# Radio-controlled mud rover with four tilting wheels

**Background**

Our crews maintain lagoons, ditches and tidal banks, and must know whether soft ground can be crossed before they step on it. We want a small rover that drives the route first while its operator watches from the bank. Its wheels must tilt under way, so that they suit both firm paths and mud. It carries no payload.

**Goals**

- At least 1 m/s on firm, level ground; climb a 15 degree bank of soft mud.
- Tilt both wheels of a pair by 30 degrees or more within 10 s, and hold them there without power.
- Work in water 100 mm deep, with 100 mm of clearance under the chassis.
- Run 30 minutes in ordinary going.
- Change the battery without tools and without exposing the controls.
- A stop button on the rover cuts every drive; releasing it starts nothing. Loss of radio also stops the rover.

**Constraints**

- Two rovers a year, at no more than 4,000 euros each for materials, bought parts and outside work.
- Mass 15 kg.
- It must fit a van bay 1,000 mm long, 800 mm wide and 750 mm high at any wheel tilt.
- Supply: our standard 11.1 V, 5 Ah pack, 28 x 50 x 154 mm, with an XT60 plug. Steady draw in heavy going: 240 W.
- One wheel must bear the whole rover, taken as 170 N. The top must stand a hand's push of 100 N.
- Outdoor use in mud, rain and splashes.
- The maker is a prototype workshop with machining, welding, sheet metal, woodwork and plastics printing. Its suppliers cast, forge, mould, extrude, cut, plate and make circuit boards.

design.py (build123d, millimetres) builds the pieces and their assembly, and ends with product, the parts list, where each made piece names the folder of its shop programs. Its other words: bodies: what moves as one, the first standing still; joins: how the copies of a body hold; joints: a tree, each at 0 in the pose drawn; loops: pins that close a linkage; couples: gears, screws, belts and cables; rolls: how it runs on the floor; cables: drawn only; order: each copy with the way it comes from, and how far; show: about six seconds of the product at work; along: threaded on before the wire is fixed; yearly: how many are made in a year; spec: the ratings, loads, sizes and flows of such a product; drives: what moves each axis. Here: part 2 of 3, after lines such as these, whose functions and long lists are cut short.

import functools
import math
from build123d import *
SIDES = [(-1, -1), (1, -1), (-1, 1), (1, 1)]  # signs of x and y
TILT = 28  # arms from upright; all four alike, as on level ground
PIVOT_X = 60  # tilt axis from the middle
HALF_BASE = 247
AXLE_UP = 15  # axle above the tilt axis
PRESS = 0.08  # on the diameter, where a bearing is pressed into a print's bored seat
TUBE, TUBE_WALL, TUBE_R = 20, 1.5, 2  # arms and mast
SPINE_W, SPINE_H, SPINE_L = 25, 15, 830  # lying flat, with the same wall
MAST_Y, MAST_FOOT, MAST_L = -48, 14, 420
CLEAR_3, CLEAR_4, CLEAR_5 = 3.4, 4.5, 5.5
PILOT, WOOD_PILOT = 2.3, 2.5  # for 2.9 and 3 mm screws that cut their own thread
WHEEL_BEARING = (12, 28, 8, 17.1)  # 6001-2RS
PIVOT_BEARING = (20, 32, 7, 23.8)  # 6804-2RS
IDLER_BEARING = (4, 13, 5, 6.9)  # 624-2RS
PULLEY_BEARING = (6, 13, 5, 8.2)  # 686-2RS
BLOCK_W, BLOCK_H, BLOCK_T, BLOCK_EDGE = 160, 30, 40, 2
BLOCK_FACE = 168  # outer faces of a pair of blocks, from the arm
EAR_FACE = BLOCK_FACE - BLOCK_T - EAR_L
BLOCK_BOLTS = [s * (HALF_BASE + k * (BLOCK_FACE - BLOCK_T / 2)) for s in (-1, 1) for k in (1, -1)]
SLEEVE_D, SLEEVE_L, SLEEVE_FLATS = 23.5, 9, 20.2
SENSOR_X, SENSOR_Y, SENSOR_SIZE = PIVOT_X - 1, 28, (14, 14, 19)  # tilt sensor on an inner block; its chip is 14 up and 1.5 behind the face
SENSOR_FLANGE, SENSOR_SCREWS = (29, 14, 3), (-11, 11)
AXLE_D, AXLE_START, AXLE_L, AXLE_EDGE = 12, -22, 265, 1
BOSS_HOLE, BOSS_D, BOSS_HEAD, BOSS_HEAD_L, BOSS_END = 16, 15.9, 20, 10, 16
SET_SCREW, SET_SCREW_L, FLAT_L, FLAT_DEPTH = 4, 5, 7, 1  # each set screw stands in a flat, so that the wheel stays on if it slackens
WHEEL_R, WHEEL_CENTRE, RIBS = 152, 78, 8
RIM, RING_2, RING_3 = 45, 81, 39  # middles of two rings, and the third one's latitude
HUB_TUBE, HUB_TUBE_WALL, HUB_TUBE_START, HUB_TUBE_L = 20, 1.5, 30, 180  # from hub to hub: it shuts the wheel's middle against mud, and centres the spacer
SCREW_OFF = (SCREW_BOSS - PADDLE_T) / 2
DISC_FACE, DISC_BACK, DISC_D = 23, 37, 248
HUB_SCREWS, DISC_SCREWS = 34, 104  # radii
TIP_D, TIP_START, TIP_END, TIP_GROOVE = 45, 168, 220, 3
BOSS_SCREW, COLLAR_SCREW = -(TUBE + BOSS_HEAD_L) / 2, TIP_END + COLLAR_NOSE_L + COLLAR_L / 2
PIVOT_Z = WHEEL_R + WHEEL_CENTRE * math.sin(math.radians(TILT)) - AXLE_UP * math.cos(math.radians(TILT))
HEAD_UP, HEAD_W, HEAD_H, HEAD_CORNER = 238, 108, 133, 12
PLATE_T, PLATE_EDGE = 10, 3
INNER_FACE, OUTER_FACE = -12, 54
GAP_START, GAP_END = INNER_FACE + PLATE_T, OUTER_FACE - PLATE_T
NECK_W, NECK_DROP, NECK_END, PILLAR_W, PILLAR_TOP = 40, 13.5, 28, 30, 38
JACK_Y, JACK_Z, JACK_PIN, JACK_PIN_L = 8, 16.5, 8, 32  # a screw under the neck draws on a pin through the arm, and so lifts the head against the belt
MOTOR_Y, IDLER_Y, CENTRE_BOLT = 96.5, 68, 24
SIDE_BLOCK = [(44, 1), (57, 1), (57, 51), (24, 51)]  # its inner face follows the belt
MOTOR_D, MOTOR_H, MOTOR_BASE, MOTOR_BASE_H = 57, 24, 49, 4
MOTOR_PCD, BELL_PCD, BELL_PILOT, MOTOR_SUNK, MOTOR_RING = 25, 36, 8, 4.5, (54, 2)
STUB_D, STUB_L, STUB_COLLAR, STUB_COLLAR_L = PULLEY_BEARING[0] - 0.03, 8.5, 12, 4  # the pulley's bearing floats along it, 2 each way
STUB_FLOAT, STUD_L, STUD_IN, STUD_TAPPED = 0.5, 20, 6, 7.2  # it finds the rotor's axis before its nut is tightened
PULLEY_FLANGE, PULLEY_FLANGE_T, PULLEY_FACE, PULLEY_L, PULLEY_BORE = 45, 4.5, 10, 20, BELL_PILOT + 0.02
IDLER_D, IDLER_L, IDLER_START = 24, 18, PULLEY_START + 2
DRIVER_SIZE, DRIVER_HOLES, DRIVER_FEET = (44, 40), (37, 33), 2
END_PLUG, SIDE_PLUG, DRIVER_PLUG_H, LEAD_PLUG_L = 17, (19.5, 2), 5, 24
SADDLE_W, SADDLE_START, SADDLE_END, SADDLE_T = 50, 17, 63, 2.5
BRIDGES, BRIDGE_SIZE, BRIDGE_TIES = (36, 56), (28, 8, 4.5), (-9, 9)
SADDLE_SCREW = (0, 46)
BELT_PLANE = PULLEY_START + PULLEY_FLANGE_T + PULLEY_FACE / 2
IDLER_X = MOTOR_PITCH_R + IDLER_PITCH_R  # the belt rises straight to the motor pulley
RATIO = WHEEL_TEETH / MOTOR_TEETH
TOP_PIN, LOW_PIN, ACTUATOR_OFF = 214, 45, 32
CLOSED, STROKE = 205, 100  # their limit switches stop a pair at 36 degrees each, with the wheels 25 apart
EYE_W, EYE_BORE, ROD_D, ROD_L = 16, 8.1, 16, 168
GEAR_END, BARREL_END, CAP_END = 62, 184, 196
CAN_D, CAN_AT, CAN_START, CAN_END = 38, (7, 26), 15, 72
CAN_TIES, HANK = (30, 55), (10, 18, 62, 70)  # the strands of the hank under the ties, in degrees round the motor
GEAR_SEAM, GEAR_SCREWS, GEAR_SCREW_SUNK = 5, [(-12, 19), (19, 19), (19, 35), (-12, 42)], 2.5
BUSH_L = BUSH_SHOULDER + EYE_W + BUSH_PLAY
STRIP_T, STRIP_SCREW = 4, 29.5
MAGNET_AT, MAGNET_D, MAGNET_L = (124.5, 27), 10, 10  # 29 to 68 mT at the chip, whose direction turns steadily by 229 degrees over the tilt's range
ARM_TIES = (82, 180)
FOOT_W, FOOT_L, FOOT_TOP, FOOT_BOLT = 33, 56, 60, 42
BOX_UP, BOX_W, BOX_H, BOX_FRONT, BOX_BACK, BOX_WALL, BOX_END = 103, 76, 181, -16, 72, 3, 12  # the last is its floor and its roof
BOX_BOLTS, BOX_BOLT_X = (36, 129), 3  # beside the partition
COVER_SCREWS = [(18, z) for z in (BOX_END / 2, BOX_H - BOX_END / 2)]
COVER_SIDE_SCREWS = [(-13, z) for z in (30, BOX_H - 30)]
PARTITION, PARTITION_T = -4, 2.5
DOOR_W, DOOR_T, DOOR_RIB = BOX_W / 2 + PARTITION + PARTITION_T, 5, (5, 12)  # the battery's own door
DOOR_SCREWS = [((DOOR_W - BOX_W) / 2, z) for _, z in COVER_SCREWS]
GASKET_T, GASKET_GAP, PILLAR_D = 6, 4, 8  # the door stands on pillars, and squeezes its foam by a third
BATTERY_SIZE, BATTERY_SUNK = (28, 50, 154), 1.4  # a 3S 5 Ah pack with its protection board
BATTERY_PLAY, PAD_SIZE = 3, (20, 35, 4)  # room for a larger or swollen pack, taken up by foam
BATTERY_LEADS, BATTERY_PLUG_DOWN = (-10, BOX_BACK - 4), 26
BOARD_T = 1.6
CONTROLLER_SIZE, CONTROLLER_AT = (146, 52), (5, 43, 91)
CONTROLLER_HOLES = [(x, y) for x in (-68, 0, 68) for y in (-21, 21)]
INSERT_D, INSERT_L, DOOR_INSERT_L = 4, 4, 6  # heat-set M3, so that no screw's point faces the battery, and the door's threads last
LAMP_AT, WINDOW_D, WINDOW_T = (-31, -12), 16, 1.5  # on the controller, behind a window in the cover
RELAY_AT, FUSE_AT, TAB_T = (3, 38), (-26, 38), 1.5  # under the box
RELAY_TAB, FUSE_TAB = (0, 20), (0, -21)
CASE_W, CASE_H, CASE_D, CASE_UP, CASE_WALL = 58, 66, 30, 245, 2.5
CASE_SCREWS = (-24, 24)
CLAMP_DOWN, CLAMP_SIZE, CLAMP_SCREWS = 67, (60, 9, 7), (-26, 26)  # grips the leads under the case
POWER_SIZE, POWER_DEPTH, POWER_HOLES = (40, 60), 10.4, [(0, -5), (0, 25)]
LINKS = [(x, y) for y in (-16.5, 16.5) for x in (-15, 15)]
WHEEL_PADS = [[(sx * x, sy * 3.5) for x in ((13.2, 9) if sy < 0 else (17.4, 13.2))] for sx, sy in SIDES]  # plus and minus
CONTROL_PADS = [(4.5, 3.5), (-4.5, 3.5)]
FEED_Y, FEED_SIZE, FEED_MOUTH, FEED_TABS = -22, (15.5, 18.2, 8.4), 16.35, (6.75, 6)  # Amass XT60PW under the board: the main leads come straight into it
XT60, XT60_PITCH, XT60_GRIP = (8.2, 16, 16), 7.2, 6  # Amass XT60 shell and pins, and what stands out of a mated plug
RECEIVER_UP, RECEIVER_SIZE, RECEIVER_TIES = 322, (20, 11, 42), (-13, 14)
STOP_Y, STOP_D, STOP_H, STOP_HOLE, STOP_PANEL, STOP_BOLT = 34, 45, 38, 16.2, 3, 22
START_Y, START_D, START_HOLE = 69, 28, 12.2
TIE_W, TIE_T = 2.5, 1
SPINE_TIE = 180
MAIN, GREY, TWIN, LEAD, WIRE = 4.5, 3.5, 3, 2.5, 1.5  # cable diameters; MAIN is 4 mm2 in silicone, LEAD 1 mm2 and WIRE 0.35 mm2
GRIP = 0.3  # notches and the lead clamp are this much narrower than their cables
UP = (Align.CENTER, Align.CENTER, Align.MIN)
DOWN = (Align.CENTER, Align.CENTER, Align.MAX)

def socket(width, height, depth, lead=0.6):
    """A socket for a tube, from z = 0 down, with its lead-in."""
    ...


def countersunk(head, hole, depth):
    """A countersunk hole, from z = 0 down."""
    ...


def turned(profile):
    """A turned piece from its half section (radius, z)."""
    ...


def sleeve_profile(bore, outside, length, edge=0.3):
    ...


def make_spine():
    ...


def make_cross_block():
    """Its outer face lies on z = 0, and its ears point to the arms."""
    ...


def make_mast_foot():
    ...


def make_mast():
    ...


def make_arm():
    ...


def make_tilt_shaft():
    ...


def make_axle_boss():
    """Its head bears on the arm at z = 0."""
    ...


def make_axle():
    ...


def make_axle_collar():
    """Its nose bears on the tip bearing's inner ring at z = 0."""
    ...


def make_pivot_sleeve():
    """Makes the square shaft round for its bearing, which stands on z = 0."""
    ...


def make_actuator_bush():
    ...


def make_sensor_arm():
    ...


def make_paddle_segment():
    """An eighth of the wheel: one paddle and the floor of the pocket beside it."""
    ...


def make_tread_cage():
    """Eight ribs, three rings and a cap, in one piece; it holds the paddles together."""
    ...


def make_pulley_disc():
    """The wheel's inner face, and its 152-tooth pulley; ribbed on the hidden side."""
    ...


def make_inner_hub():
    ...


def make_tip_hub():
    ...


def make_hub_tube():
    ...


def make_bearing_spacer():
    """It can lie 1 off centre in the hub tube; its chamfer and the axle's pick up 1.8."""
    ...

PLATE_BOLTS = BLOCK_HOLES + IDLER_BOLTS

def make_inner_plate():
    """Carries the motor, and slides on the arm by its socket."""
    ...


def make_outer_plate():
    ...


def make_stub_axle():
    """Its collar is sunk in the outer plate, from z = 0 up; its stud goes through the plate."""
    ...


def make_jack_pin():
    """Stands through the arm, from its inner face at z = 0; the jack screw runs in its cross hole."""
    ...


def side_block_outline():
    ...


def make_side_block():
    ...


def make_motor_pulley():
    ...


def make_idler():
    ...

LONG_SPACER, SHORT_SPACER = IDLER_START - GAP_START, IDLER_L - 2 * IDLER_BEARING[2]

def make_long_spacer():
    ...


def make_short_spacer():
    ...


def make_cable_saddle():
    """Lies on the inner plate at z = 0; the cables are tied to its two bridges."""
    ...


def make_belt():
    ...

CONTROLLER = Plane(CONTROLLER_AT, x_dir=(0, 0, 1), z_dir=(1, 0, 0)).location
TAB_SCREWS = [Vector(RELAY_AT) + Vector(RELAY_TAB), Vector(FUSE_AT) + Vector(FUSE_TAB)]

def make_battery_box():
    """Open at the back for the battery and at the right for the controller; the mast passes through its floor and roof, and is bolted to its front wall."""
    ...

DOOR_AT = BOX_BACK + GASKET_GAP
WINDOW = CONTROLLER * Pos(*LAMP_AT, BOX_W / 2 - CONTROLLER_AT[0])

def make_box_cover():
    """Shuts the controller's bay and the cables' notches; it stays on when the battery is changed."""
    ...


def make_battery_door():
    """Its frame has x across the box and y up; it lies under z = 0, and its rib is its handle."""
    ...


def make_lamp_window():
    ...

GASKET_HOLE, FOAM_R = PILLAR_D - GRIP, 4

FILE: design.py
def make_box_gasket():
    """Closed-cell foam on the door: it shuts the battery's bay and holds the battery. Its frame has x across the box and y up."""
    with BuildPart() as gasket:
        with BuildSketch():
            with Locations((-BOX_W / 2, 0)):
                RectangleRounded(DOOR_W, BOX_H, FOAM_R, align=Align.MIN)
            with Locations(*DOOR_SCREWS):
                Circle(GASKET_HOLE / 2, mode=Mode.SUBTRACT)
        extrude(amount=GASKET_T)
    return gasket.part


def make_battery_pad():
    with BuildPart() as pad:
        with BuildSketch():
            RectangleRounded(*PAD_SIZE[:2], FOAM_R)
        extrude(amount=PAD_SIZE[2])
    return pad.part


def make_power_case():
    """Its rim lies on the box at z = 0."""
    inside = CASE_D - CASE_WALL
    with BuildPart() as case:
        with BuildSketch():
            RectangleRounded(CASE_W, CASE_H, 3)
        extrude(amount=CASE_D)
        chamfer(case.edges().group_by(Axis.Z)[-1], 1)
        Box(CASE_W - 2 * CASE_WALL, CASE_H - 2 * CASE_WALL, inside, align=UP, mode=Mode.SUBTRACT)
        with Locations(*[(x, 0) for x in CASE_SCREWS]):
            Cylinder(3.4, inside, align=UP)
        with Locations(*[(x, 0, CASE_D) for x in CASE_SCREWS]):
            add(countersunk(6, 3.2, CASE_D), mode=Mode.SUBTRACT)
        with Locations(*[(x, y, POWER_DEPTH + BOARD_T) for x, y in POWER_HOLES]):
            Cylinder(3.2, inside - POWER_DEPTH - BOARD_T, align=UP)
            Cylinder(PILOT / 2, 10, align=UP, mode=Mode.SUBTRACT)
        with Locations(*[(x, y, inside) for x, y in LINKS]):
            Box(XT60[0] + 0.6, XT60[1] + 0.6, CASE_WALL, align=UP, mode=Mode.SUBTRACT)
        with Locations((0, -CASE_H / 2, 0)):  # the leads leave below
            Box(46, 2 * CASE_WALL, POWER_DEPTH, align=UP, mode=Mode.SUBTRACT)
    return case.part


def make_lead_clamp():
    """Its feet stand on the box at z = 0; it steps up over the thin leads, and again over the thick ones."""
    with BuildPart() as clamp:
        with BuildSketch():
            RectangleRounded(*CLAMP_SIZE[:2], 2)
        extrude(amount=CLAMP_SIZE[2])
        for width, d in ((45, LEAD), (XT60_PITCH + MAIN + 1, MAIN)):
            Box(width, CLAMP_SIZE[1], d - GRIP, align=UP, mode=Mode.SUBTRACT)
        with Locations(*[(x, 0) for x in CLAMP_SCREWS]):
            Hole(CLEAR_3 / 2)
    return clamp.part


def circuit_board(size, holes, slots=()):
    with BuildPart() as board:
        with BuildSketch():
            Rectangle(*size)
            for d, places in holes.items():
                with Locations(*places):
                    Circle(d / 2, mode=Mode.SUBTRACT)
            for slot in slots:
                with Locations(slot):
                    SlotOverall(1.7, 0.6, rotation=90, mode=Mode.SUBTRACT)
        extrude(amount=BOARD_T)
    return board.part


def make_controller_board():
    return circuit_board(CONTROLLER_SIZE, {3.2: CONTROLLER_HOLES})


def make_power_board():
    pins = [(x, y + s * XT60_PITCH / 2) for x, y in LINKS for s in (-1, 1)]
    feed, tabs = [(s * XT60_PITCH / 2, FEED_Y) for s in (-1, 1)], [(s * FEED_TABS[0], FEED_Y - FEED_TABS[1]) for s in (-1, 1)]
    return circuit_board(POWER_SIZE, {3.2: POWER_HOLES, 4.5: pins, 2.7: feed, 1.75: sum(WHEEL_PADS, CONTROL_PADS)}, tabs)


def make_stop_holder():
    """The mast's top end lies at z = 0, under the panel; the stop and start buttons each have a cup."""
    cups = ((STOP_Y, STOP_D, STOP_HOLE), (START_Y, START_D, START_HOLE))
    with BuildPart() as holder:
        with BuildSketch(Plane.XY.offset(STOP_PANEL)):
            RectangleRounded(FOOT_W, FOOT_W, 3)
            for y, d, _ in cups:
                with Locations((0, y)):
                    Circle(d / 2)
        extrude(amount=-STOP_H)
        for y, d, hole in cups:
            with Locations((0, y, 0)):
                Cylinder(d / 2 - 2, STOP_H, align=DOWN, mode=Mode.SUBTRACT)
                Hole(hole / 2)
        with Locations(Plane.XY.offset(STOP_PANEL - STOP_H).reverse()):
            add(socket(TUBE, TUBE, STOP_H - STOP_PANEL), mode=Mode.SUBTRACT)
        with Locations(Plane.YZ * Pos(0, -STOP_BOLT)):
            Hole(CLEAR_4 / 2)
    return holder.part


# ---------------------------------------------------------------- bought units

def make_motor_base():
    """Brushless outrunner 5012; its mounting face lies on z = 0."""
    with BuildPart() as base:
        Cylinder(MOTOR_BASE / 2, MOTOR_BASE_H, align=UP)
        Cylinder(10, MOTOR_H - 4, align=UP)  # bearing tube
        Hole(4.1)
        with PolarLocations(MOTOR_PCD / 2, 4, 45):
            Cylinder(1.5, MOTOR_BASE_H, align=UP, mode=Mode.SUBTRACT)
    return base.part


def make_motor_stator():
    with BuildPart() as stator:
        with BuildSketch(Plane.XY.offset(MOTOR_BASE_H + 1.5)):
            Circle(25)
            Circle(10, mode=Mode.SUBTRACT)
            with PolarLocations(21, 12):
                Rectangle(15, 2, mode=Mode.SUBTRACT)
        extrude(amount=14)
    return stator.part


def make_motor_bell():
    r, pilot = MOTOR_D / 2, BELL_PILOT / 2
    with BuildPart() as bell:
        add(turned([(0, 1), (4, 1), (4, MOTOR_H - 3.5), (25.3, MOTOR_H - 3.5), (25.3, MOTOR_BASE_H + 0.5), (r, MOTOR_BASE_H + 0.5), (r, MOTOR_H - 7), (r - 0.6, MOTOR_H - 6.4),
                    (r, MOTOR_H - 5.8), (r, MOTOR_H - 3), (r - 3, MOTOR_H), (pilot, MOTOR_H), (pilot, MOTOR_H + 1.6), (pilot - 0.4, MOTOR_H + 2), (0, MOTOR_H + 2)]))
        with Locations((0, 0, MOTOR_H)):
            with PolarLocations(BELL_PCD / 2, 4, 45):
                Hole(1.5, 3.5)
    return bell.part


def make_driver_board():
    """The wheel driver, on its four feet."""
    with BuildPart() as board:
        with BuildSketch(Plane.XY.offset(DRIVER_FEET)):
            RectangleRounded(*DRIVER_SIZE, 2)
        extrude(amount=BOARD_T)
        with GridLocations(*DRIVER_HOLES, 2, 2):
            Cylinder(2.7, DRIVER_FEET, align=UP)
            Hole(1.6)
        with Locations(*[(0, y, DRIVER_FEET + BOARD_T) for y in (-END_PLUG, END_PLUG)]):  # supply and phase plugs
            Box(20, 6, DRIVER_PLUG_H, align=UP)
    return board.part


def make_driver_sink():
    with BuildPart() as sink:
        with Locations((0, 0, DRIVER_FEET + BOARD_T)):
            Box(34, 26, 8, align=UP)
        with Locations((0, 0, DRIVER_FEET + BOARD_T + 4.5)):  # air channels
            with GridLocations(4.6, 0, 7, 1):
                Box(3, 26, 4.5, mode=Mode.SUBTRACT)
    return sink.part


def make_driver_plug():
    with BuildPart() as plug:
        Box(4.5, 16, DRIVER_PLUG_H, align=UP)
        chamfer(plug.edges().group_by(Axis.Z)[-1], 0.5)
    return plug.part


def make_actuator_tail():
    """The actuator's frame stands on its tail pin, with y along the pin and z along the rod."""
    with BuildPart() as tail:
        with BuildSketch(Plane.XZ) as lug:
            Polygon((-12, -9), (12, -9), (12, 14), (-12, 14), align=None)
            fillet(lug.vertices().group_by(Axis.Y)[0], 7)
            Circle(EYE_BORE / 2, mode=Mode.SUBTRACT)
        extrude(amount=EYE_W / 2, both=True)
    return tail.part


def make_actuator_gear_case():
    with BuildPart() as case:
        with BuildSketch(Plane.XZ) as side:
            Polygon((-17, 14), (24, 14), (24, 38), (17, 48), (-17, 48), align=None)
            fillet(side.vertices(), 4)
        extrude(amount=CAN_START, both=True)
        with BuildSketch(Plane.XZ.offset(CAN_START - GEAR_SEAM)):  # the seam of its lid
            add(side.sketch_local)
            offset(side.sketch_local, amount=-0.5, mode=Mode.SUBTRACT)
        extrude(amount=0.3, both=True, mode=Mode.SUBTRACT)
        with Locations(*[Plane.XZ.offset(CAN_START) * Pos(x, z) for x, z in GEAR_SCREWS]):
            CounterBoreHole(2.9 / 2, 3, GEAR_SCREW_SUNK, GEAR_SCREW_SUNK + 10)
        with BuildSketch(Plane.XY.offset(48)):
            RectangleRounded(32, 2 * CAN_START - 1, 11)
        extrude(amount=GEAR_END - 48)
        with Locations((0, 0, GEAR_END)):
            Hole(ROD_D / 2 + 0.5, GEAR_END - (CLOSED - ROD_L) + 1)
    return case.part


def make_actuator_motor():
    with BuildPart() as motor:
        with Locations(Plane.ZX.offset(CAN_START) * Pos(*CAN_AT[::-1])):
            Cylinder(CAN_D / 2, CAN_END - CAN_START, align=UP)
        fillet(motor.edges().group_by(Axis.Y)[-1], 3)
    return motor.part


def make_actuator_barrel():
    with BuildPart() as barrel:
        with BuildSketch(Plane.XY.offset(GEAR_END)):
            RectangleRounded(28, 25, 10)
            RectangleRounded(25, 22, 8.5, mode=Mode.SUBTRACT)
        extrude(amount=BARREL_END - GEAR_END)
    return barrel.part


def make_actuator_cap():
    with BuildPart() as cap:
        with BuildSketch(Plane.XY.offset(BARREL_END)):
            RectangleRounded(29, 26, 10.5)
        extrude(amount=CAP_END - BARREL_END)
        fillet(cap.edges().group_by(Axis.Z)[-1], 2)
        with Locations((0, 0, CAP_END)):
            Hole(ROD_D / 2 + 0.05)
    return cap.part


def make_actuator_rod():
    """Its eye lies at the origin."""
    with BuildPart() as rod:
        with Locations((0, 0, ROD_D / 2)):
            Cylinder(ROD_D / 2, ROD_L + ROD_D / 2, align=DOWN)
        fillet(rod.edges().group_by(Axis.Z)[-1], 2.5)
        with Locations(Plane.XZ):
            Hole(EYE_BORE / 2)
    return rod.part


def plain_unit(size, edge):
    with BuildPart() as unit:
        Box(*size, align=UP)
        fillet(unit.edges().filter_by(Axis.Z), edge)
    return unit.part


def make_battery():
    return plain_unit(BATTERY_SIZE, 4)


def make_receiver():
    return plain_unit(RECEIVER_SIZE, 1.5)


def make_tilt_sensor():
    with BuildPart() as sensor:
        add(plain_unit(SENSOR_FLANGE, 2))
        add(plain_unit(SENSOR_SIZE, 2))
        with Locations(*[(x, 0) for x in SENSOR_SCREWS]):
            Hole(1.6)
    return sensor.part


def hung_unit(size, tab, blades):
    """A relay or fuse holder that hangs under z = 0 by a tab, with its blades below."""
    with BuildPart() as unit:
        Box(*size, align=DOWN)
        fillet(unit.edges().filter_by(Axis.Z), 2)
        with Locations(tab):
            Box(8, 14, TAB_T, align=DOWN)
            Hole(CLEAR_3 / 2)
        for x, y, width in blades:
            with Locations((x, y, -size[2])):
                Box(width, 3, 8, align=DOWN)
    return unit.part


RELAY_SIZE, RELAY_BLADES = (28, 28, 25), [(0, 9, 9.5), (0, -9, 9.5), (0, 0, 6.3), (9.5, 0, 6.3), (-9.5, 0, 6.3)]  # 87, 30, 87a, 86, 85
FUSE_SIZE, FUSE_BLADES = (22, 30, 25), [(0, -9, 9.5), (-4, 9, 9.5), (6, 9, 6.3)]  # in, 40 A out, 1 A out


def make_relay():
    return hung_unit(RELAY_SIZE, RELAY_TAB, RELAY_BLADES)


def make_fuse_holder():
    return hung_unit(FUSE_SIZE, FUSE_TAB, FUSE_BLADES)


def xt60_outline():
    with BuildSketch() as outline:
        Rectangle(*XT60[:2])
        chamfer(outline.vertices().group_by(Axis.Y)[0], 1.5)  # the key
    return outline.sketch


def make_link_socket():
    with BuildPart() as shell:
        extrude(xt60_outline(), amount=XT60[2])
        with Locations((0, 0, XT60[2])):
            Box(6, 13, 8, align=DOWN, mode=Mode.SUBTRACT)
        with GridLocations(0, XT60_PITCH, 1, 2):
            Cylinder(2.15, BOARD_T + 0.5, align=DOWN)
    return shell.part


def make_link_plug():
    with BuildPart() as plug:
        extrude(xt60_outline(), amount=XT60_GRIP)
        Box(6 + PRESS, 13, 7.5, align=DOWN)
        with Locations(*[(0, s * XT60_PITCH / 2, XT60_GRIP) for s in (-1, 1)]):
            Hole(1.7, 1.5)
    return plug.part


def make_feed_socket():
    """It hangs under its board at z = 0, with its pins on the x axis and its mouth toward -y."""
    with BuildPart() as shell:
        with Locations((0, -FEED_MOUTH)):
            Box(*FEED_SIZE, align=(Align.CENTER, Align.MIN, Align.MAX))
        with Locations((0, -FEED_MOUTH, -FEED_SIZE[2] / 2)):
            Box(13, 2 * 8, 6, mode=Mode.SUBTRACT)
        with GridLocations(XT60_PITCH, 0, 2, 1):
            Cylinder(1.25, BOARD_T + 0.5, align=UP)
    return shell.part


def make_lead_plug():
    """A mated XT60 pair."""
    with BuildPart() as pair:
        extrude(xt60_outline(), amount=LEAD_PLUG_L / 2, both=True)
        with GridLocations(XT60[0], 0, 2, 1):
            Box(1, 9, 14, mode=Mode.SUBTRACT)  # finger grips
    return pair.part


# The stop button stands on its panel at z = 0.
BUTTON_THREAD, BUTTON_THREAD_L, BUTTON_COLLAR, BUTTON_COLLAR_H, BUTTON_NUT_H, BUTTON_NUT_AT = 16, 9.5, 20, 5, 4, 2
BUTTON_HEAD, BUTTON_HEAD_H, BUTTON_RISE, BUTTON_TRAVEL, BUTTON_STEM = 30, 14, 27, 4, 13
BUTTON_DEEP, BUTTON_BLOCK, BUTTON_TAB, BUTTON_TAB_PITCH = 28, (8.8, 17.8), (2.8, 0.5, 6), 13.4


def make_stop_button_body():
    with BuildPart() as body:
        Cylinder(BUTTON_COLLAR / 2, BUTTON_COLLAR_H, align=UP)
        fillet(body.edges().group_by(Axis.Z)[-1], 1.2)
        Cylinder(BUTTON_THREAD / 2, BUTTON_THREAD_L, align=DOWN)
        with Locations((0, 0, BUTTON_COLLAR_H)):
            Hole(BUTTON_STEM / 2 + 0.15, BUTTON_TRAVEL + 1)
    return body.part


def make_stop_button_head():
    with BuildPart() as head:
        with Locations((0, 0, BUTTON_RISE)):
            Cylinder(BUTTON_HEAD / 2, BUTTON_HEAD_H, align=DOWN)
        fillet(head.edges().group_by(Axis.Z)[-1], BUTTON_HEAD_H / 2)
        fillet(head.edges().group_by(Axis.Z)[0], 1.5)
        with Locations((0, 0, BUTTON_COLLAR_H - 0.8)):
            Cylinder(BUTTON_STEM / 2, BUTTON_RISE - BUTTON_HEAD_H, align=UP)
    return head.part


def make_stop_button_nut():
    with BuildPart() as nut:
        with BuildSketch(Plane.XY.offset(-BUTTON_NUT_AT)):
            Circle(BUTTON_COLLAR / 2)
            Circle(BUTTON_THREAD / 2, mode=Mode.SUBTRACT)
            with PolarLocations(BUTTON_COLLAR / 2, 12):
                Circle(1, mode=Mode.SUBTRACT)
        extrude(amount=-BUTTON_NUT_H)
    return nut.part


def make_stop_button_contacts():
    with BuildPart() as contacts:
        with BuildSketch(Plane.XY.offset(-BUTTON_THREAD_L)):  # coupling on the body's end
            RectangleRounded(BUTTON_COLLAR, BUTTON_COLLAR, 2)
        extrude(amount=-6)
        with Locations((0, 0, -BUTTON_DEEP)):
            with GridLocations(BUTTON_BLOCK[0], 0, 2, 1):
                Box(BUTTON_BLOCK[0] - 0.3, BUTTON_BLOCK[1], BUTTON_DEEP - BUTTON_THREAD_L - 6, align=UP)
            with GridLocations(BUTTON_BLOCK[0], BUTTON_TAB_PITCH, 2, 2):
                Box(*BUTTON_TAB, align=DOWN)
    return contacts.part


# So does the start button.
START_THREAD, START_THREAD_L, START_HEAD, START_HEAD_H, START_CAP = 12, 12, 14, 1.5, 9
START_NUT, START_NUT_H = 14, 3
START_DEEP, START_TAB, START_TAB_PITCH, START_TRAVEL = 18, (0.5, 2.2, 5), 5, 1.5


def make_start_button_body():
    with BuildPart() as body:
        Cylinder(START_HEAD / 2, START_HEAD_H, align=UP)
        chamfer(body.edges().group_by(Axis.Z)[-1], 0.8)
        Cylinder(START_THREAD / 2, START_THREAD_L, align=DOWN)
        Cylinder(START_THREAD / 2 - 1, START_DEEP, align=DOWN)
        with Locations((0, 0, -START_DEEP)):
            with GridLocations(START_TAB_PITCH, 0, 2, 1):
                Box(*START_TAB, align=DOWN)
        with Locations(Plane.YZ * Pos(0, 2 - START_DEEP - START_TAB[2])):  # the tabs' solder eyes
            Hole(0.6)
        with Locations((0, 0, START_HEAD_H)):
            Hole(START_CAP / 2 + 0.1, 2.6 + START_TRAVEL)
    return body.part


def make_start_button_cap():
    with BuildPart() as cap:
        with Locations((0, 0, START_HEAD_H + 0.3)):
            Cylinder(START_CAP / 2, 2.8, align=DOWN)
        fillet(cap.edges().group_by(Axis.Z)[-1], 0.25)
    return cap.part


def make_start_button_nut():
    with BuildPart() as nut:
        with BuildSketch(Plane.XY.offset(-BUTTON_NUT_AT)):
            RegularPolygon(START_NUT / 2, 6, major_radius=False)
            Circle(START_THREAD / 2 + 0.04, mode=Mode.SUBTRACT)
        extrude(amount=-START_NUT_H)
    return nut.part


# ---------------------------------------------------------------- standard parts

def make_inner_ring(bearing):
    bore, _, width, ring = bearing
    return turned([(bore / 2, 0), (ring / 2, 0), (ring / 2, width), (bore / 2, width)])


def make_outer_ring(bearing):
    _, outside, width, ring = bearing
    return turned(sleeve_profile(ring + 0.6, outside, width))


def make_screw(kind, d, length):
    """Its origin lies on the face that bears on the work; countersunk and set screws have it on top."""
    r, tip = d / 2, [(0, -length), (0.38 * d, -length), (d / 2, 0.12 * d - length)]
    if kind in ("WOOD", "TAPPING"):
        tip = [(0, -length), (0.3, -length), (r, 0.9 * d - length)]
    head = {"ISO4762": [(r, 0), (0.75 * d + 0.5, 0), (0.75 * d + 0.5, 0.9 * d), (0.65 * d + 0.5, d), (0, d)],
            "ISO7380": [(r, 0), (0.95 * d, 0), (0.95 * d, 0.1 * d), (0.75 * d, 0.37 * d), (0.4 * d, 0.55 * d), (0, 0.55 * d)],
            "TAPPING": [(r, 0), (2.75, 0), (2.75, 1.4), (1.8, 2.4), (0, 2.4)],
            "ISO10642": [(r, -0.62 * d), (1.12 * d, 0), (0, 0)],
            "WOOD": [(r, -r), (d, 0), (0, 0)],
            "ISO4026": [(r, 0), (0, 0)]}[kind]
    key = {"ISO4762": {3: 2.5, 4: 3, 5: 4}, "ISO7380": {3: 2, 4: 2.5, 5: 3}, "ISO10642": {3: 2}, "ISO4026": {4: 2}}.get(kind)
    with BuildPart() as screw:
        add(turned(tip + head))
        with BuildSketch(Plane.XY.offset(head[-1][1])):
            if key:
                RegularPolygon(key[d] / 2, 6, major_radius=False)
            else:
                Rectangle(2.8, 0.7)
                Rectangle(0.7, 2.8)
        extrude(amount=-0.4 * d, mode=Mode.SUBTRACT)
    return screw.part


def make_nut(d):
    """A nylon-insert lock nut."""
    flats, hexagon, height = {3: (5.5, 2.4, 4), 4: (7, 3.2, 5), 5: (8, 4.7, 6.2)}[d]
    with BuildPart() as nut:
        with BuildSketch():
            RegularPolygon(flats / 2, 6, major_radius=False)
        extrude(amount=hexagon)
        with Locations((0, 0, hexagon)):
            Cone(0.47 * flats, 0.4 * flats, height - hexagon, align=UP)
        Hole(d / 2)
    return nut.part


WASHER_3, WASHER_4, LARGE_WASHER_5 = (3.2, 7, 0.5), (4.3, 9, 0.8), (5.3, 15, 1)  # hole, outside, thickness


def make_washer(sizes):
    hole, outside, thickness = sizes
    with BuildPart() as washer:
        Cylinder(outside / 2, thickness, align=UP)
        Hole(hole / 2)
    return washer.part


def make_insert(length):
    with BuildPart() as insert:
        Cylinder(INSERT_D / 2, length, align=DOWN)
        Hole(1.5)
    return insert.part


THUMB_SCREW_L = 10


def make_thumb_screw():
    """M3, with a collar and a knurled head; its origin lies on the face that bears on the work."""
    with BuildPart() as screw:
        add(turned([(0, -THUMB_SCREW_L), (1.2, -THUMB_SCREW_L), (1.5, 0.3 - THUMB_SCREW_L), (1.5, 0), (3, 0), (3, 5), (6, 5), (6, 7.5), (0, 7.5)]))
        with PolarLocations(6, 34):
            Box(0.6, 0.6, 16, rotation=(0, 0, 45), mode=Mode.SUBTRACT)
    return screw.part


def make_magnet():
    with BuildPart() as magnet:
        Cylinder(MAGNET_D / 2, MAGNET_L, align=UP)
    return magnet.part


def tie(bundle, head):
    """A cable tie drawn round that outline, with its head at that place."""
    with BuildPart() as strap:
        with BuildSketch():
            offset(bundle, amount=TIE_T)
            with Locations(head):
                Rectangle(3.5, 4, align=(Align.MIN, Align.CENTER))
            add(bundle, mode=Mode.SUBTRACT)
        extrude(amount=TIE_W / 2, both=True)
    return strap.part


def rounded_outline(corners, radius):
    with BuildSketch() as outline:
        Polygon(*corners, align=None)
        fillet(outline.vertices(), radius)
    return outline.sketch


def make_block_tie():
    return tie(side_block_outline(), Pos(38, SIDE_BLOCK[3][1]) * Rot(Z=90))


def make_arm_tie():
    h = TUBE / 2
    return tie(rounded_outline([(h, -h), (h, h), (-h, h), (-h - GREY - 0.4, 2), (-h - GREY - 0.4, -2), (-h, -h)], 1), Pos(h, 0))


def make_spine_tie():
    w, h = SPINE_W / 2, SPINE_H / 2
    return tie(rounded_outline([(-w, -h), (w, -h), (w, h), (5, h + GREY + 0.4), (-5, h + GREY + 0.4), (-w, h)], 1), Pos(w, 0))


def make_saddle_tie():
    h, top = BRIDGE_SIZE[1] / 2, BRIDGE_SIZE[2] + GREY + 0.2
    return tie(rounded_outline([(-h, 2), (h, 2), (h, top), (-h, top)], 0.1), Pos(h, top - 2))


def make_mast_tie():
    h = TUBE / 2
    return tie(rounded_outline([(-h, -h), (h, -h), (h, h + RECEIVER_SIZE[1]), (-h, h + RECEIVER_SIZE[1])], 1.4), Pos(h, -5))


def round_motor(radius, angle):
    return (radius * math.cos(math.radians(angle)), radius * math.sin(math.radians(angle)))


def make_motor_tie():
    over, first, last, leaves = CAN_D / 2 + TWIN + 0.4, -8, HANK[-1] + 8, 35
    with BuildSketch() as bundle:  # round the motor, its lead and the hank
        Circle(CAN_D / 2)
        Polygon((0, 0), round_motor(CAN_D / 2 - 0.1, first - leaves), *[round_motor(over, angle) for angle in (first, -first, *HANK[1:3], last)],
                round_motor(CAN_D / 2 - 0.1, last + leaves), align=None)
    return tie(bundle.sketch, Pos(round_motor(over, first)[0], 0))


# ---------------------------------------------------------------- places

FOUR = range(4)
ALONG_X, ALONG_Y, AGAINST_Y, FLIP = Plane.YZ.location, Plane.ZX.location, Plane.XZ.location, Rot(X=180)
CHASSIS = Pos(0, 0, PIVOT_Z)
MAST = CHASSIS * Pos(0, MAST_Y, 0)
BOX = MAST * Pos(0, 0, BOX_UP)
CASE = MAST * Pos(0, BOX_FRONT, CASE_UP) * AGAINST_Y
STOP = MAST * Pos(0, 0, MAST_FOOT + MAST_L)
BUTTON, START = (STOP * Pos(0, y, STOP_PANEL) for y in (STOP_Y, START_Y))
FEED = CASE * Pos(0, FEED_Y, POWER_DEPTH)
FEED_PLUG = FEED * Plane((0, -FEED_MOUTH, -FEED_SIZE[2] / 2), x_dir=(0, 0, 1), z_dir=(0, -1, 0)).location
DOOR = BOX * Pos(0, DOOR_AT, 0) * AGAINST_Y
ARMS = [CHASSIS * Pos(sx * PIVOT_X, sy * HALF_BASE, 0) * Rot(Z=90 - 90 * sx) * Rot(Y=TILT) for sx, sy in SIDES]
INWARD = [-sx * sy for sx, sy in SIDES]  # the way to the rover's middle, along a station's y
PIN_SIDE = [-sy for _, sy in SIDES]  # the side of the arm that its own actuator hangs on
OPPOSITE = [1, 0, 3, 2]
WHEELS = [arm * Pos(0, 0, AXLE_UP) * ALONG_X for arm in ARMS]
HEADS = [arm * Pos(0, 0, HEAD_UP) * ALONG_X for arm in ARMS]
MOTORS = [head * Pos(0, MOTOR_Y, GAP_START) for head in HEADS]
DRIVERS = [head * Pos(0, MOTOR_Y, INNER_FACE) * Rot(Y=180) for head in HEADS]
SADDLES = [head * Pos(0, 0, INNER_FACE) * Rot(Y=180) for head in HEADS]
IDLERS = [head * Pos(s * IDLER_X, IDLER_Y, IDLER_START) for head in HEADS for s in (-1, 1)]
JACKS = [head * Pos(0, -NECK_DROP, JACK_Z) * AGAINST_Y for head in HEADS]
STUBS = [head * Pos(0, MOTOR_Y, GAP_END) for head in HEADS]
SIDE_BLOCKS = [head * Pos(0, 0, (GAP_START + GAP_END) / 2) * Rot(Y=turn) for head in HEADS for turn in (0, 180)]
SLEEVES = [arm * Rot(X=turn) * Pos(0, 0, EAR_FACE) for arm in ARMS for turn in (90, -90)]
STRIPS = [arm * Pos(-(TUBE + STRIP_T) / 2, 0, 0) * Rot(Z=90 - 90 * way) * ALONG_X for arm, way in zip(ARMS, INWARD)]
BLOCKS = [CHASSIS * Pos(0, s * (HALF_BASE + k * BLOCK_FACE), 0) * Rot(Z=90 - 90 * s * k) * Rot(X=90) * Rot(Z=90 + 90 * k)
          for s in (-1, 1) for k in (1, -1)]  # the outer ones lie with the sensors' holes underneath
SENSORS = [CHASSIS * Pos(sx * SENSOR_X, sy * (HALF_BASE - BLOCK_FACE + SENSOR_Y), BLOCK_H / 2) for sx, sy in SIDES]
PINS = [ARMS[k] * Pos(0, 0, up) * Rot(X=-90 * side * PIN_SIDE[k]) * Pos(0, 0, TUBE / 2) for k in FOUR for up, side in ((TOP_PIN, 1), (LOW_PIN, -1))]
TAILS = [(PINS[2 * k] * Pos(0, 0, ACTUATOR_OFF - TUBE / 2)).position for k in FOUR]
EYES = [(PINS[2 * k + 1] * Pos(0, 0, ACTUATOR_OFF - TUBE / 2)).position for k in OPPOSITE]
SPAN = (EYES[0] - TAILS[0]).length
ACTUATORS = [Plane(TAILS[k], x_dir=Plane(PINS[2 * k]).z_dir.cross(EYES[k] - TAILS[k]), z_dir=EYES[k] - TAILS[k]).location for k in FOUR]
CANS = [ACTUATORS[k] * Pos(CAN_AT[0], 0, CAN_AT[1]) * ALONG_Y * Rot(Z=90 * PIN_SIDE[k]) for k in FOUR]  # x is upward
LEAD_PLUGS = [HEADS[k] * Pos(INWARD[k] * 64, 18, INNER_FACE - 9) * Rot(Z=-20 * INWARD[k]) * Rot(Y=90 * INWARD[k]) for k in FOUR]
BATTERY = BOX * Pos(PARTITION - BATTERY_SIZE[0] / 2, BOX_BACK - BATTERY_SUNK - BATTERY_SIZE[1] / 2, BOX_END)
PADS = [BATTERY * Pos(-BATTERY_SIZE[0] / 2 - BATTERY_PLAY, 0, BATTERY_SIZE[2] / 2) * ALONG_X, BATTERY * Pos(0, -1, BATTERY_SIZE[2] + BATTERY_PLAY) * FLIP]
BATTERY_PLUG = BOX * Pos(*BATTERY_LEADS, -BATTERY_PLUG_DOWN) * Rot(Z=90)
SET_SCREW_TOP = AXLE_D / 2 - FLAT_DEPTH + SET_SCREW_L
RIB_TURNS = [Rot(Z=360 / RIBS * k) for k in range(RIBS)]
MOTOR_TURNS = [Rot(Z=45 + 90 * k) for k in FOUR]
DRIVER_CORNERS = [Pos(a * DRIVER_HOLES[0] / 2, b * DRIVER_HOLES[1] / 2, DRIVER_FEET + BOARD_T) for a in (-1, 1) for b in (-1, 1)]
CROSS_BOLTS = [MAST, MAST * Pos(0, 0, FOOT_BOLT), STOP * Pos(0, 0, -STOP_BOLT)]

if __name__ == "__main__":
    once = functools.cache(lambda make, *sizes: make(*sizes))
    screw, nut, washer = (functools.partial(once, make) for make in (make_screw, make_nut, make_washer))
    wheel_seats = [wheel * Pos(0, 0, z) for wheel in WHEELS for z in (BOSS_END, TIP_END - WHEEL_BEARING[2])]
    idler_seats = [idler * Pos(0, 0, z) for idler in IDLERS for z in (0, IDLER_L - IDLER_BEARING[2])]
    pulley_seats = [motor * Pos(0, 0, MOTOR_H + PULLEY_L - PULLEY_BEARING[2]) for motor in MOTORS]
    assembly = Compound(children=[
        CHASSIS * make_spine(),  # Spine-1
        *[at * once(make_cross_block) for at in BLOCKS],  # Cross block
        *[CHASSIS * Pos(0, y, BLOCK_H / 2) * screw("ISO7380", 5, 40) for y in BLOCK_BOLTS],  # Block bolt
        *[CHASSIS * Pos(0, y, -BLOCK_H / 2) * FLIP * nut(5) for y in BLOCK_BOLTS],  # Block nut

        *[at * once(make_tilt_sensor) for at in SENSORS],  # Tilt sensor
        *[at * Pos(x, 0, SENSOR_FLANGE[2]) * screw("TAPPING", 2.9, 9.5) for at in SENSORS for x in SENSOR_SCREWS],  # Sensor screw
        *[CHASSIS * Pos(0, y, 0) * AGAINST_Y * once(make_spine_tie) for y in (-SPINE_TIE, SPINE_TIE)],  # Spine tie
        MAST * make_mast_foot(),  # Mast foot-1
        MAST * Pos(0, 0, MAST_FOOT) * make_mast(),  # Mast-1
        *[at * ALONG_X * Pos(0, 0, FOOT_W / 2) * screw("ISO7380", 4, 40) for at in CROSS_BOLTS],  # Mast bolt
        *[at * ALONG_X * Pos(0, 0, -FOOT_W / 2) * FLIP * nut(4) for at in CROSS_BOLTS],  # Mast nut
        BOX * make_battery_box(),  # Battery box-1
        *[BOX * Pos(BOX_BOLT_X, TUBE / 2, z) * ALONG_Y * screw("ISO7380", 4, 35) for z in BOX_BOLTS],  # Box bolt
        *[BOX * Pos(BOX_BOLT_X, BOX_FRONT, z) * AGAINST_Y * nut(4) for z in BOX_BOLTS],  # Box nut
        BOX * make_box_cover(),  # Box cover-1
        BOX * WINDOW * Pos(0, 0, -WINDOW_T) * make_lamp_window(),  # Lamp window-1
        *[BOX * Pos(x, BOX_BACK + BOX_WALL, z) * ALONG_Y * screw("TAPPING", 2.9, 13) for x, z in COVER_SCREWS],  # Cover screw
        *[BOX * Pos(BOX_W / 2, y, z) * ALONG_X * screw("TAPPING", 2.9, 13) for y, z in COVER_SIDE_SCREWS],  # Cover side screw
        DOOR * make_battery_door(),  # Battery door-1
        DOOR * make_box_gasket(),  # Box gasket-1
        *[DOOR * Pos(x, z) * FLIP * once(make_insert, DOOR_INSERT_L) for x, z in DOOR_SCREWS],  # Door insert
        *[DOOR * Pos(x, z, -DOOR_T) * FLIP * once(make_thumb_screw) for x, z in DOOR_SCREWS],  # Door screw
        BATTERY * make_battery(),  # Battery-1
        *[at * once(make_battery_pad) for at in PADS],  # Battery pad
        BATTERY_PLUG * once(make_lead_plug),  # Battery plug-1
        BOX * CONTROLLER * make_controller_board(),  # Controller board-1
        *[BOX * CONTROLLER * Pos(x, y) * once(make_insert, INSERT_L) for x, y in CONTROLLER_HOLES],  # Controller insert
        *[BOX * CONTROLLER * Pos(x, y, BOARD_T) * screw("ISO7380", 3, 6) for x, y in CONTROLLER_HOLES],  # Controller screw
        BOX * Pos(*RELAY_AT) * make_relay(),  # Relay-1
        BOX * Pos(*FUSE_AT) * make_fuse_holder(),  # Fuse holder-1
        *[BOX * Pos(at.X, at.Y, -TAB_T) * FLIP * screw("TAPPING", 2.9, 9.5) for at in TAB_SCREWS],  # Tab screw
        CASE * make_power_case(),  # Power case-1
        CASE * Pos(0, 0, POWER_DEPTH) * make_power_board(),  # Power board-1
        *[CASE * Pos(x, y, POWER_DEPTH) * FLIP * screw("TAPPING", 2.9, 9.5) for x, y in POWER_HOLES],  # Power board screw
        *[CASE * Pos(x, 0, CASE_D) * screw("WOOD", 3, 40) for x in CASE_SCREWS],  # Case screw
        CASE * Pos(0, -CLAMP_DOWN) * make_lead_clamp(),  # Lead clamp-1
        *[CASE * Pos(x, -CLAMP_DOWN, CLAMP_SIZE[2]) * screw("TAPPING", 2.9, 13) for x in CLAMP_SCREWS],  # Clamp screw
        *[CASE * Pos(x, y, POWER_DEPTH + BOARD_T) * once(make_link_socket) for x, y in LINKS],  # Link socket
        *[CASE * Pos(x, y, POWER_DEPTH + BOARD_T + XT60[2]) * once(make_link_plug) for x, y in LINKS],  # Link plug
        FEED * make_feed_socket(),  # Feed socket-1
        FEED_PLUG * once(make_link_plug),  # Feed plug-1
        MAST * Pos(0, (TUBE + RECEIVER_SIZE[1]) / 2, RECEIVER_UP - RECEIVER_SIZE[2] / 2) * make_receiver(),  # Receiver-1
        *[MAST * Pos(0, 0, RECEIVER_UP + z) * once(make_mast_tie) for z in RECEIVER_TIES],  # Mast tie
        STOP * make_stop_holder(),  # Stop holder-1
        BUTTON * make_stop_button_body(),  # Stop button body-1
        BUTTON * make_stop_button_head(),  # Stop button head-1
        BUTTON * Pos(0, 0, BUTTON_NUT_AT - STOP_PANEL) * make_stop_button_nut(),  # Stop button nut-1
        BUTTON * make_stop_button_contacts(),  # Stop button contacts-1
        START * make_start_button_body(),  # Start button body-1
        START * make_start_button_cap(),  # Start button cap-1
        START * Pos(0, 0, BUTTON_NUT_AT - STOP_PANEL) * make_start_button_nut(),  # Start button nut-1
        *[at * once(make_arm) for at in ARMS],  # Arm
        *[at * once(make_tilt_shaft) for at in ARMS],  # Tilt shaft
        *[at * Pos(0, 0, -TUBE / 2) * once(make_axle_boss) for at in WHEELS],  # Axle boss
        *[at * Pos(0, 0, AXLE_START) * once(make_axle) for at in WHEELS],  # Axle
        *[at * Pos(0, 0, TIP_END) * Rot(Z=180) * once(make_axle_collar) for at in WHEELS],  # Axle collar
        *[at * Pos(0, 0, BOSS_SCREW) * AGAINST_Y * Pos(0, 0, SET_SCREW_TOP) * screw("ISO4026", SET_SCREW, SET_SCREW_L) for at in WHEELS],  # Boss screw
        *[at * Pos(0, 0, COLLAR_SCREW) * ALONG_Y * Pos(0, 0, SET_SCREW_TOP) * screw("ISO4026", SET_SCREW, SET_SCREW_L) for at in WHEELS],  # Collar screw
        *[at * once(make_pivot_sleeve) for at in SLEEVES],  # Pivot sleeve
        *[at * Pos(0, 0, -SLEEVE_L / 2) * ALONG_Y * Pos(0, 0, SLEEVE_FLATS / 2) * screw("ISO4762", 3, 25) for at in SLEEVES],  # Sleeve bolt
        *[at * Pos(0, 0, -SLEEVE_L / 2) * AGAINST_Y * Pos(0, 0, SLEEVE_FLATS / 2) * nut(3) for at in SLEEVES],  # Sleeve nut
        *[at * once(make_inner_ring, PIVOT_BEARING) for at in SLEEVES],  # Pivot bearing inner
        *[at * once(make_outer_ring, PIVOT_BEARING) for at in SLEEVES],  # Pivot bearing outer
        *[at * once(make_sensor_arm) for at in STRIPS],  # Sensor arm
        *[at * Pos(*MAGNET_AT, -MAGNET_L / 2) * once(make_magnet) for at in STRIPS],  # Magnet
        *[at * Pos(-TUBE / 2 - STRIP_T, 0, STRIP_SCREW) * Rot(Y=-90) * screw("TAPPING", 2.9, 9.5) for at in ARMS],  # Sensor arm screw
        *[at * Pos(0, 0, z) * once(make_arm_tie) for at in ARMS for z in ARM_TIES],  # Arm tie
        *[at * once(make_pulley_disc) for at in WHEELS],  # Pulley disc
        *[at * once(make_inner_hub) for at in WHEELS],  # Inner hub
        *[at * turn * once(make_paddle_segment) for at in WHEELS for turn in RIB_TURNS],  # Paddle segment
        *[at * Pos(0, 0, HUB_TUBE_START) * once(make_hub_tube) for at in WHEELS],  # Hub tube
        *[at * once(make_tip_hub) for at in WHEELS],  # Tip hub
        *[at * once(make_tread_cage) for at in WHEELS],  # Tread cage
        *[at * turn * Pos(HUB_SCREWS, SCREW_OFF, BOSS_END) * FLIP * screw("WOOD", 3, 35) for at in WHEELS for turn in RIB_TURNS],  # Hub screw
        *[at * turn * Pos(DISC_SCREWS, SCREW_OFF, DISC_FACE) * FLIP * screw("WOOD", 3, 25) for at in WHEELS for turn in RIB_TURNS],  # Disc screw
        *[at * turn * Pos(WHEEL_R - 1, SCREW_OFF, RIM) * ALONG_X * screw("WOOD", 3, 20) for at in WHEELS for turn in RIB_TURNS],  # Cage screw
        *[at * once(make_inner_ring, WHEEL_BEARING) for at in wheel_seats],  # Wheel bearing inner
        *[at * once(make_outer_ring, WHEEL_BEARING) for at in wheel_seats],  # Wheel bearing outer
        *[at * Pos(0, 0, BOSS_END + WHEEL_BEARING[2]) * once(make_bearing_spacer) for at in WHEELS],  # Bearing spacer
        *[at * once(make_inner_plate) for at in HEADS],  # Inner plate
        *[at * once(make_outer_plate) for at in HEADS],  # Outer plate
        *[at * once(make_side_block) for at in SIDE_BLOCKS],  # Side block
        *[at * once(make_block_tie) for at in SIDE_BLOCKS],  # Block tie
        *[at * Pos(x, y, INNER_FACE) * FLIP * screw("ISO4762", 4, 75) for at in HEADS for x, y in PLATE_BOLTS],  # Plate bolt
        *[at * Pos(0, CENTRE_BOLT, SADDLE_T) * screw("ISO4762", 4, 75) for at in SADDLES],  # Centre bolt
        *[at * Pos(x, y, OUTER_FACE) * nut(4) for at in HEADS for x, y in PLATE_BOLTS + [(0, CENTRE_BOLT)]],  # Plate nut
        *[at * Pos(0, JACK_Y, -TUBE / 2) * once(make_jack_pin) for at in HEADS],  # Jack pin
        *[at * washer(WASHER_4) for at in JACKS],  # Jack washer
        *[at * Pos(0, 0, WASHER_4[2]) * screw("ISO4762", 4, 30) for at in JACKS],  # Jack screw
        *[at * once(make_motor_base) for at in MOTORS],  # Motor base
        *[at * once(make_motor_stator) for at in MOTORS],  # Motor stator
        *[at * once(make_motor_bell) for at in MOTORS],  # Motor bell
        *[at * turn * Pos(MOTOR_PCD / 2, 0, MOTOR_SUNK - PLATE_T) * FLIP * washer(WASHER_3) for at in MOTORS for turn in MOTOR_TURNS],  # Motor washer
        *[at * turn * Pos(MOTOR_PCD / 2, 0, MOTOR_SUNK - PLATE_T - WASHER_3[2]) * FLIP * screw("ISO4762", 3, 10) for at in MOTORS for turn in MOTOR_TURNS],  # Motor screw
        *[at * Pos(0, 0, MOTOR_H) * once(make_motor_pulley) for at in MOTORS],  # Motor pulley
        *[at * turn * Pos(BELL_PCD / 2, 0, MOTOR_H + PULLEY_FLANGE_T) * screw("ISO10642", 3, 8) for at in MOTORS for turn in MOTOR_TURNS],  # Pulley screw
        *[at * once(make_inner_ring, PULLEY_BEARING) for at in pulley_seats],  # Pulley bearing inner
        *[at * once(make_outer_ring, PULLEY_BEARING) for at in pulley_seats],  # Pulley bearing outer
        *[at * once(make_stub_axle) for at in STUBS],  # Stub axle
        *[at * Pos(0, 0, STUB_COLLAR_L - STUD_IN + STUD_L) * screw("ISO4026", 4, STUD_L) for at in STUBS],  # Stub screw
        *[at * Pos(0, MOTOR_Y, OUTER_FACE) * washer(WASHER_4) for at in HEADS],  # Stub washer
        *[at * Pos(0, MOTOR_Y, OUTER_FACE + WASHER_4[2]) * nut(4) for at in HEADS],  # Stub nut
        *[at * once(make_idler) for at in IDLERS],  # Idler
        *[at * once(make_inner_ring, IDLER_BEARING) for at in idler_seats],  # Idler bearing inner
        *[at * once(make_outer_ring, IDLER_BEARING) for at in idler_seats],  # Idler bearing outer
        *[at * Pos(0, 0, -LONG_SPACER) * once(make_long_spacer) for at in IDLERS],  # Long spacer
        *[at * Pos(0, 0, IDLER_BEARING[2]) * once(make_short_spacer) for at in IDLERS],  # Short spacer
        *[at * Pos(0, 0, BELT_PLANE) * once(make_belt) for at in WHEELS],  # Belt
        *[at * once(make_driver_board) for at in DRIVERS],  # Driver board
        *[at * once(make_driver_sink) for at in DRIVERS],  # Driver heat sink
        *[at * Pos(s * SIDE_PLUG[0], SIDE_PLUG[1], DRIVER_FEET + BOARD_T) * once(make_driver_plug) for at in DRIVERS for s in (-1, 1)],  # Driver plug
        *[at * corner * screw("TAPPING", 2.9, 13) for at in DRIVERS for corner in DRIVER_CORNERS],  # Driver screw
        *[at * once(make_cable_saddle) for at in SADDLES],  # Cable saddle
        *[at * Pos(*SADDLE_SCREW, SADDLE_T) * screw("TAPPING", 2.9, 9.5) for at in SADDLES],  # Saddle screw
        *[at * Pos(x, y, SADDLE_T) * ALONG_X * once(make_saddle_tie) for at in SADDLES for y in BRIDGES for x in BRIDGE_TIES],  # Saddle tie
        *[at * once(make_lead_plug) for at in LEAD_PLUGS],  # Lead plug
        *[at * once(make_actuator_bush) for at in PINS],  # Actuator bush
        *[at * Pos(0, 0, BUSH_L) * washer(LARGE_WASHER_5) for at in PINS],  # Pin washer
        *[at * Pos(0, 0, BUSH_L + LARGE_WASHER_5[2]) * screw("ISO4762", 5, 60) for at in PINS],  # Pin bolt
        *[at * Pos(0, 0, -TUBE) * FLIP * washer(LARGE_WASHER_5) for at in PINS],  # Nut washer
        *[at * Pos(0, 0, -TUBE - LARGE_WASHER_5[2]) * FLIP * nut(5) for at in PINS],  # Pin nut
        *[at * once(make_actuator_tail) for at in ACTUATORS],  # Actuator tail
        *[at * once(make_actuator_gear_case) for at in ACTUATORS],  # Actuator gear case
        *[at * AGAINST_Y * Pos(x, z, CAN_START - GEAR_SCREW_SUNK) * screw("TAPPING", 2.9, 9.5) for at in ACTUATORS for x, z in GEAR_SCREWS],  # Actuator lid screw
        *[at * once(make_actuator_motor) for at in ACTUATORS],  # Actuator motor
        *[at * once(make_actuator_barrel) for at in ACTUATORS],  # Actuator barrel
        *[at * once(make_actuator_cap) for at in ACTUATORS],  # Actuator cap
        *[at * Pos(0, 0, SPAN) * once(make_actuator_rod) for at in ACTUATORS],  # Actuator rod
        *[at * Pos(0, 0, y) * once(make_motor_tie) for at in CANS for y in CAN_TIES],  # Motor tie
    ])


# ---------------------------------------------------------------- product

def copies(name, k=0, each=1):
    """The copies of a piece that belong to the k-th station, where each has so many."""
    return [f"{name}-{k * each + n + 1}" for n in range(each)]


def several(k, *counted):
    return [copy for entry in counted for copy in (copies(entry, k) if isinstance(entry, str) else copies(entry[0], k, entry[1]))]


def point(frame, x=0, y=0, z=0):
    return [round(v, 3) for v in (frame * Pos(x, y, z)).position]


def way(frame, x=0, y=0, z=1):
    return [round(v, 6) for v in ((frame * Pos(x, y, z)).position - frame.position).normalized()]


def made(material, finish, *names):
    return {name: {"folder": name.lower().replace(" ", "_"), "material": material, "finish": finish} for name in names}


def standard(size, *names):
    return {name: {"bought": size, **({"finish": "zinc steel"} if size.startswith("ISO") else {})} for name in names}


def unit(title, *parts):
    return {name: {"bought": title, "material": material, "finish": finish, "grams": grams} for name, material, finish, grams in parts}


def sealed(number, bearing, name, *grams):
    """The two rings of a ball bearing that has a rubber seal on each face."""
    bore, outside, width, _ = bearing
    return unit(f"sealed ball bearing {number}-2RS, {bore} x {outside} x {width}", *[(f"{name} {ring}", "steel", "steel", g) for ring, g in zip(("inner", "outer"), grams)])


def tapped(places, start, end):
    return [{"male": False, "d": 3, "pitch": 0.5, "from": [p.X, p.Y, start], "to": [p.X, p.Y, end]} for p in places]


def put(names, frame, x=0, y=0, z=1, travel=30):
    return {"put": [names] if isinstance(names, str) else names, "from": way(frame, x, y, z), "travel": travel}


def wheel_torque(amps):
    """N m at the wheel: 0.05 N m an ampere, and a belt that loses a twentieth."""
    return round(0.05 * amps * RATIO * 0.95, 1)


def tied(names):
    return {"put": names, "in_place": "tied"}


PIECES = {
    **made("PETG", "#f0301e plastic", "Cross block", "Mast foot", "Battery box", "Box cover", "Battery door", "Pivot sleeve", "Inner hub", "Tip hub", "Outer plate", "Idler", "Cable saddle"),
    **made("ASA", "#f0301e plastic", "Inner plate", "Motor pulley"),  # they touch the motor, which reaches 75 C in deep mud
    **made("foam", "black rubber", "Box gasket", "Battery pad"),  # closed-cell EPDM, self-adhesive
    **made("acrylic", "clear", "Lamp window"),
    **made("PETG", "white plastic", "Paddle segment"),
    **made("PA12", "white plastic", "Pulley disc"),
    **made("PETG", "black plastic", "Side block", "Power case", "Lead clamp"),
    **made("PVC", "black plastic", "Hub tube"),
    **made("PETG", "#2a7df0 plastic", "Sensor arm"),
    **made("PETG", "yellow plastic", "Stop holder"),
    **made("PA12", "#242426 plastic", "Tread cage"),
    **made("mild steel S235", "zinc steel", "Spine", "Axle boss"),
    **made("mild steel S235", "#3a3c44 paint", "Arm"),
    **made("structural steel S355", "zinc steel", "Tilt shaft"),
    **made("stainless steel 420", "stainless steel", "Actuator bush"),
    **made("stainless steel 303", "stainless steel", "Axle collar", "Stub axle", "Jack pin", "Long spacer", "Short spacer"),
    **made("hardened shaft steel", "chrome", "Axle"),  # sold ground and hard-chromed
    **made("aluminium 6063-T6", "black anodised", "Mast", "Bearing spacer"),
    **made("FR4", "green", "Controller board", "Power board"),
    **standard("ISO7380 M5x40", "Block bolt"), **standard("ISO4762 M5x60", "Pin bolt"), **standard("ISO7040 M5", "Block nut", "Pin nut"),
    **standard("ISO7380 M4x40", "Mast bolt"), **standard("ISO7380 M4x35", "Box bolt"), **standard("ISO4762 M4x75", "Plate bolt", "Centre bolt"),
    **standard("ISO4762 M4x30", "Jack screw"), **standard("ISO7089 M4", "Stub washer", "Jack washer"), **standard("ISO10511 M4", "Mast nut", "Box nut", "Plate nut", "Stub nut"),
    **standard("ISO4762 M3x25", "Sleeve bolt"), **standard("ISO10511 M3", "Sleeve nut"), **standard("ISO7089 M3", "Motor washer"),
    **standard("ISO4026 M4x5", "Boss screw", "Collar screw"), **standard("ISO4026 M4x20", "Stub screw"),  # with threadlocker
    **standard("ISO4762 M3x10", "Motor screw"), **standard("ISO10642 M3x8", "Pulley screw"),  # with threadlocker
    **standard("INSERT M3x4", "Controller insert"), **standard("INSERT M3x6", "Door insert"), **standard("ISO7380 M3x6", "Controller screw"),
    **standard("TAPPING 2.9x13", "Cover screw", "Cover side screw", "Clamp screw", "Driver screw"),
    **standard("TAPPING 2.9x9.5", "Sensor screw", "Tab screw", "Power board screw", "Sensor arm screw", "Saddle screw"),
    **standard("WOOD 3x40", "Case screw"), **standard("WOOD 3x35", "Hub screw"), **standard("WOOD 3x25", "Disc screw"), **standard("WOOD 3x20", "Cage screw"),
    **sealed("6804", PIVOT_BEARING, "Pivot bearing", 6, 12), **sealed("6001", WHEEL_BEARING, "Wheel bearing", 6, 16),
    **sealed("624", IDLER_BEARING, "Idler bearing", 0.9, 2.3), **sealed("686", PULLEY_BEARING, "Pulley bearing", 0.8, 1.9),
    **standard("MAGNET 10x10", "Magnet"),
    **unit("knurled thumb screw M3 x 10, with collar, head 12 x 7.5", ("Door screw", "stainless steel 303", "stainless steel", 3.7)),
    **unit("brushless outrunner motor 5012, 170 KV, 12 V, 10 A rated, 21 A peak, sealed bearings, Hall sensors",
           ("Motor base", "aluminium 7075", "black anodised", 25), ("Motor stator", "copper on silicon steel", "copper", 90), ("Motor bell", "aluminium and steel", "black anodised", 75)),
    **unit("brushless motor driver 12 V, 25 A, supply current limited to 8 A, coated, with heat sink",
           ("Driver board", "FR4", "#1f5c4a plastic", 16), ("Driver heat sink", "aluminium", "aluminium", 14), ("Driver plug", "PA6", "white plastic", 1)),
    **unit("electric linear actuator 12 V 2.5 A, 750 N, 14 mm/s, stroke 100, self-locking worm drive, two limit switches, IP65",
           ("Actuator tail", "aluminium", "aluminium", 25), ("Actuator gear case", "PA6-GF30", "black plastic", 107), ("Actuator lid screw", "steel", "zinc steel", 0.75),
           ("Actuator motor", "steel", "#23252e paint", 220), ("Actuator barrel", "aluminium", "#e8e8ea paint", 170), ("Actuator cap", "acetal", "black plastic", 10), ("Actuator rod", "aluminium", "#e8e8ea paint", 65)),
    **unit("large or penny washer ISO7093 M5, 15 x 1, zinc steel", *[(name, "mild steel", "zinc steel", 1.21) for name in ("Pin washer", "Nut washer")]),
    **unit("timing belt HTD 5M, 9 wide, endless, 1100 long, 220 teeth", ("Belt", "rubber", "black rubber", 34)),
    **unit("lithium polymer battery 3S 11.1 V 5 Ah 25C, with 60 A protection and balancing board, thermistor and XT60 lead", ("Battery", "lithium polymer", "dark grey plastic", 420)),
    **unit("sealed automotive changeover relay 12 V, 70 A make, 60 A break, with coil diode", ("Relay", "PA6", "#d8d8dc plastic", 38)),
    **unit("sealed two-way blade fuse holder, common feed, with 40 A and 1 A fuses", ("Fuse holder", "PA6", "#d8d8dc plastic", 26)),
    **unit("radio receiver 2.4 GHz, 5 V, 8 channels, serial output, failsafe", ("Receiver", "ABS", "black plastic", 10)),
    **unit("three-axis Hall position sensor 5 V, reads the field's direction at 20 to 70 mT, potted, analogue output", ("Tilt sensor", "PA6", "black plastic", 5)),
    **unit("XT60 board socket with its link plug, 60 A", ("Link socket", "PA6", "#f5a623 plastic", 4), ("Link plug", "PA6", "#f5a623 plastic", 4)),
    **unit("XT60PW right-angle board socket with its plug, 60 A", ("Feed socket", "PA6", "#f5b823 plastic", 4), ("Feed plug", "PA6", "#f5b823 plastic", 4)),
    **unit("XT60 plug and socket 60 A, in the lead", *[(name, "PA6", "#f5b823 plastic", 7) for name in ("Lead plug", "Battery plug")]),
    **unit("emergency stop button 16 mm, 30 mm head, twist release, 1 NC", ("Stop button body", "PA6", "black plastic", 5), ("Stop button head", "PA6", "red plastic", 6),
           ("Stop button nut", "PA6", "grey plastic", 1.5), ("Stop button contacts", "PA6", "grey plastic", 5)),
    **unit("panel push button 12 mm, momentary, flush, 2 A", ("Start button body", "stainless steel 304", "stainless steel", 5),
           ("Start button cap", "stainless steel 304", "stainless steel", 0.8), ("Start button nut", "nickel brass", "nickel", 1.1)),
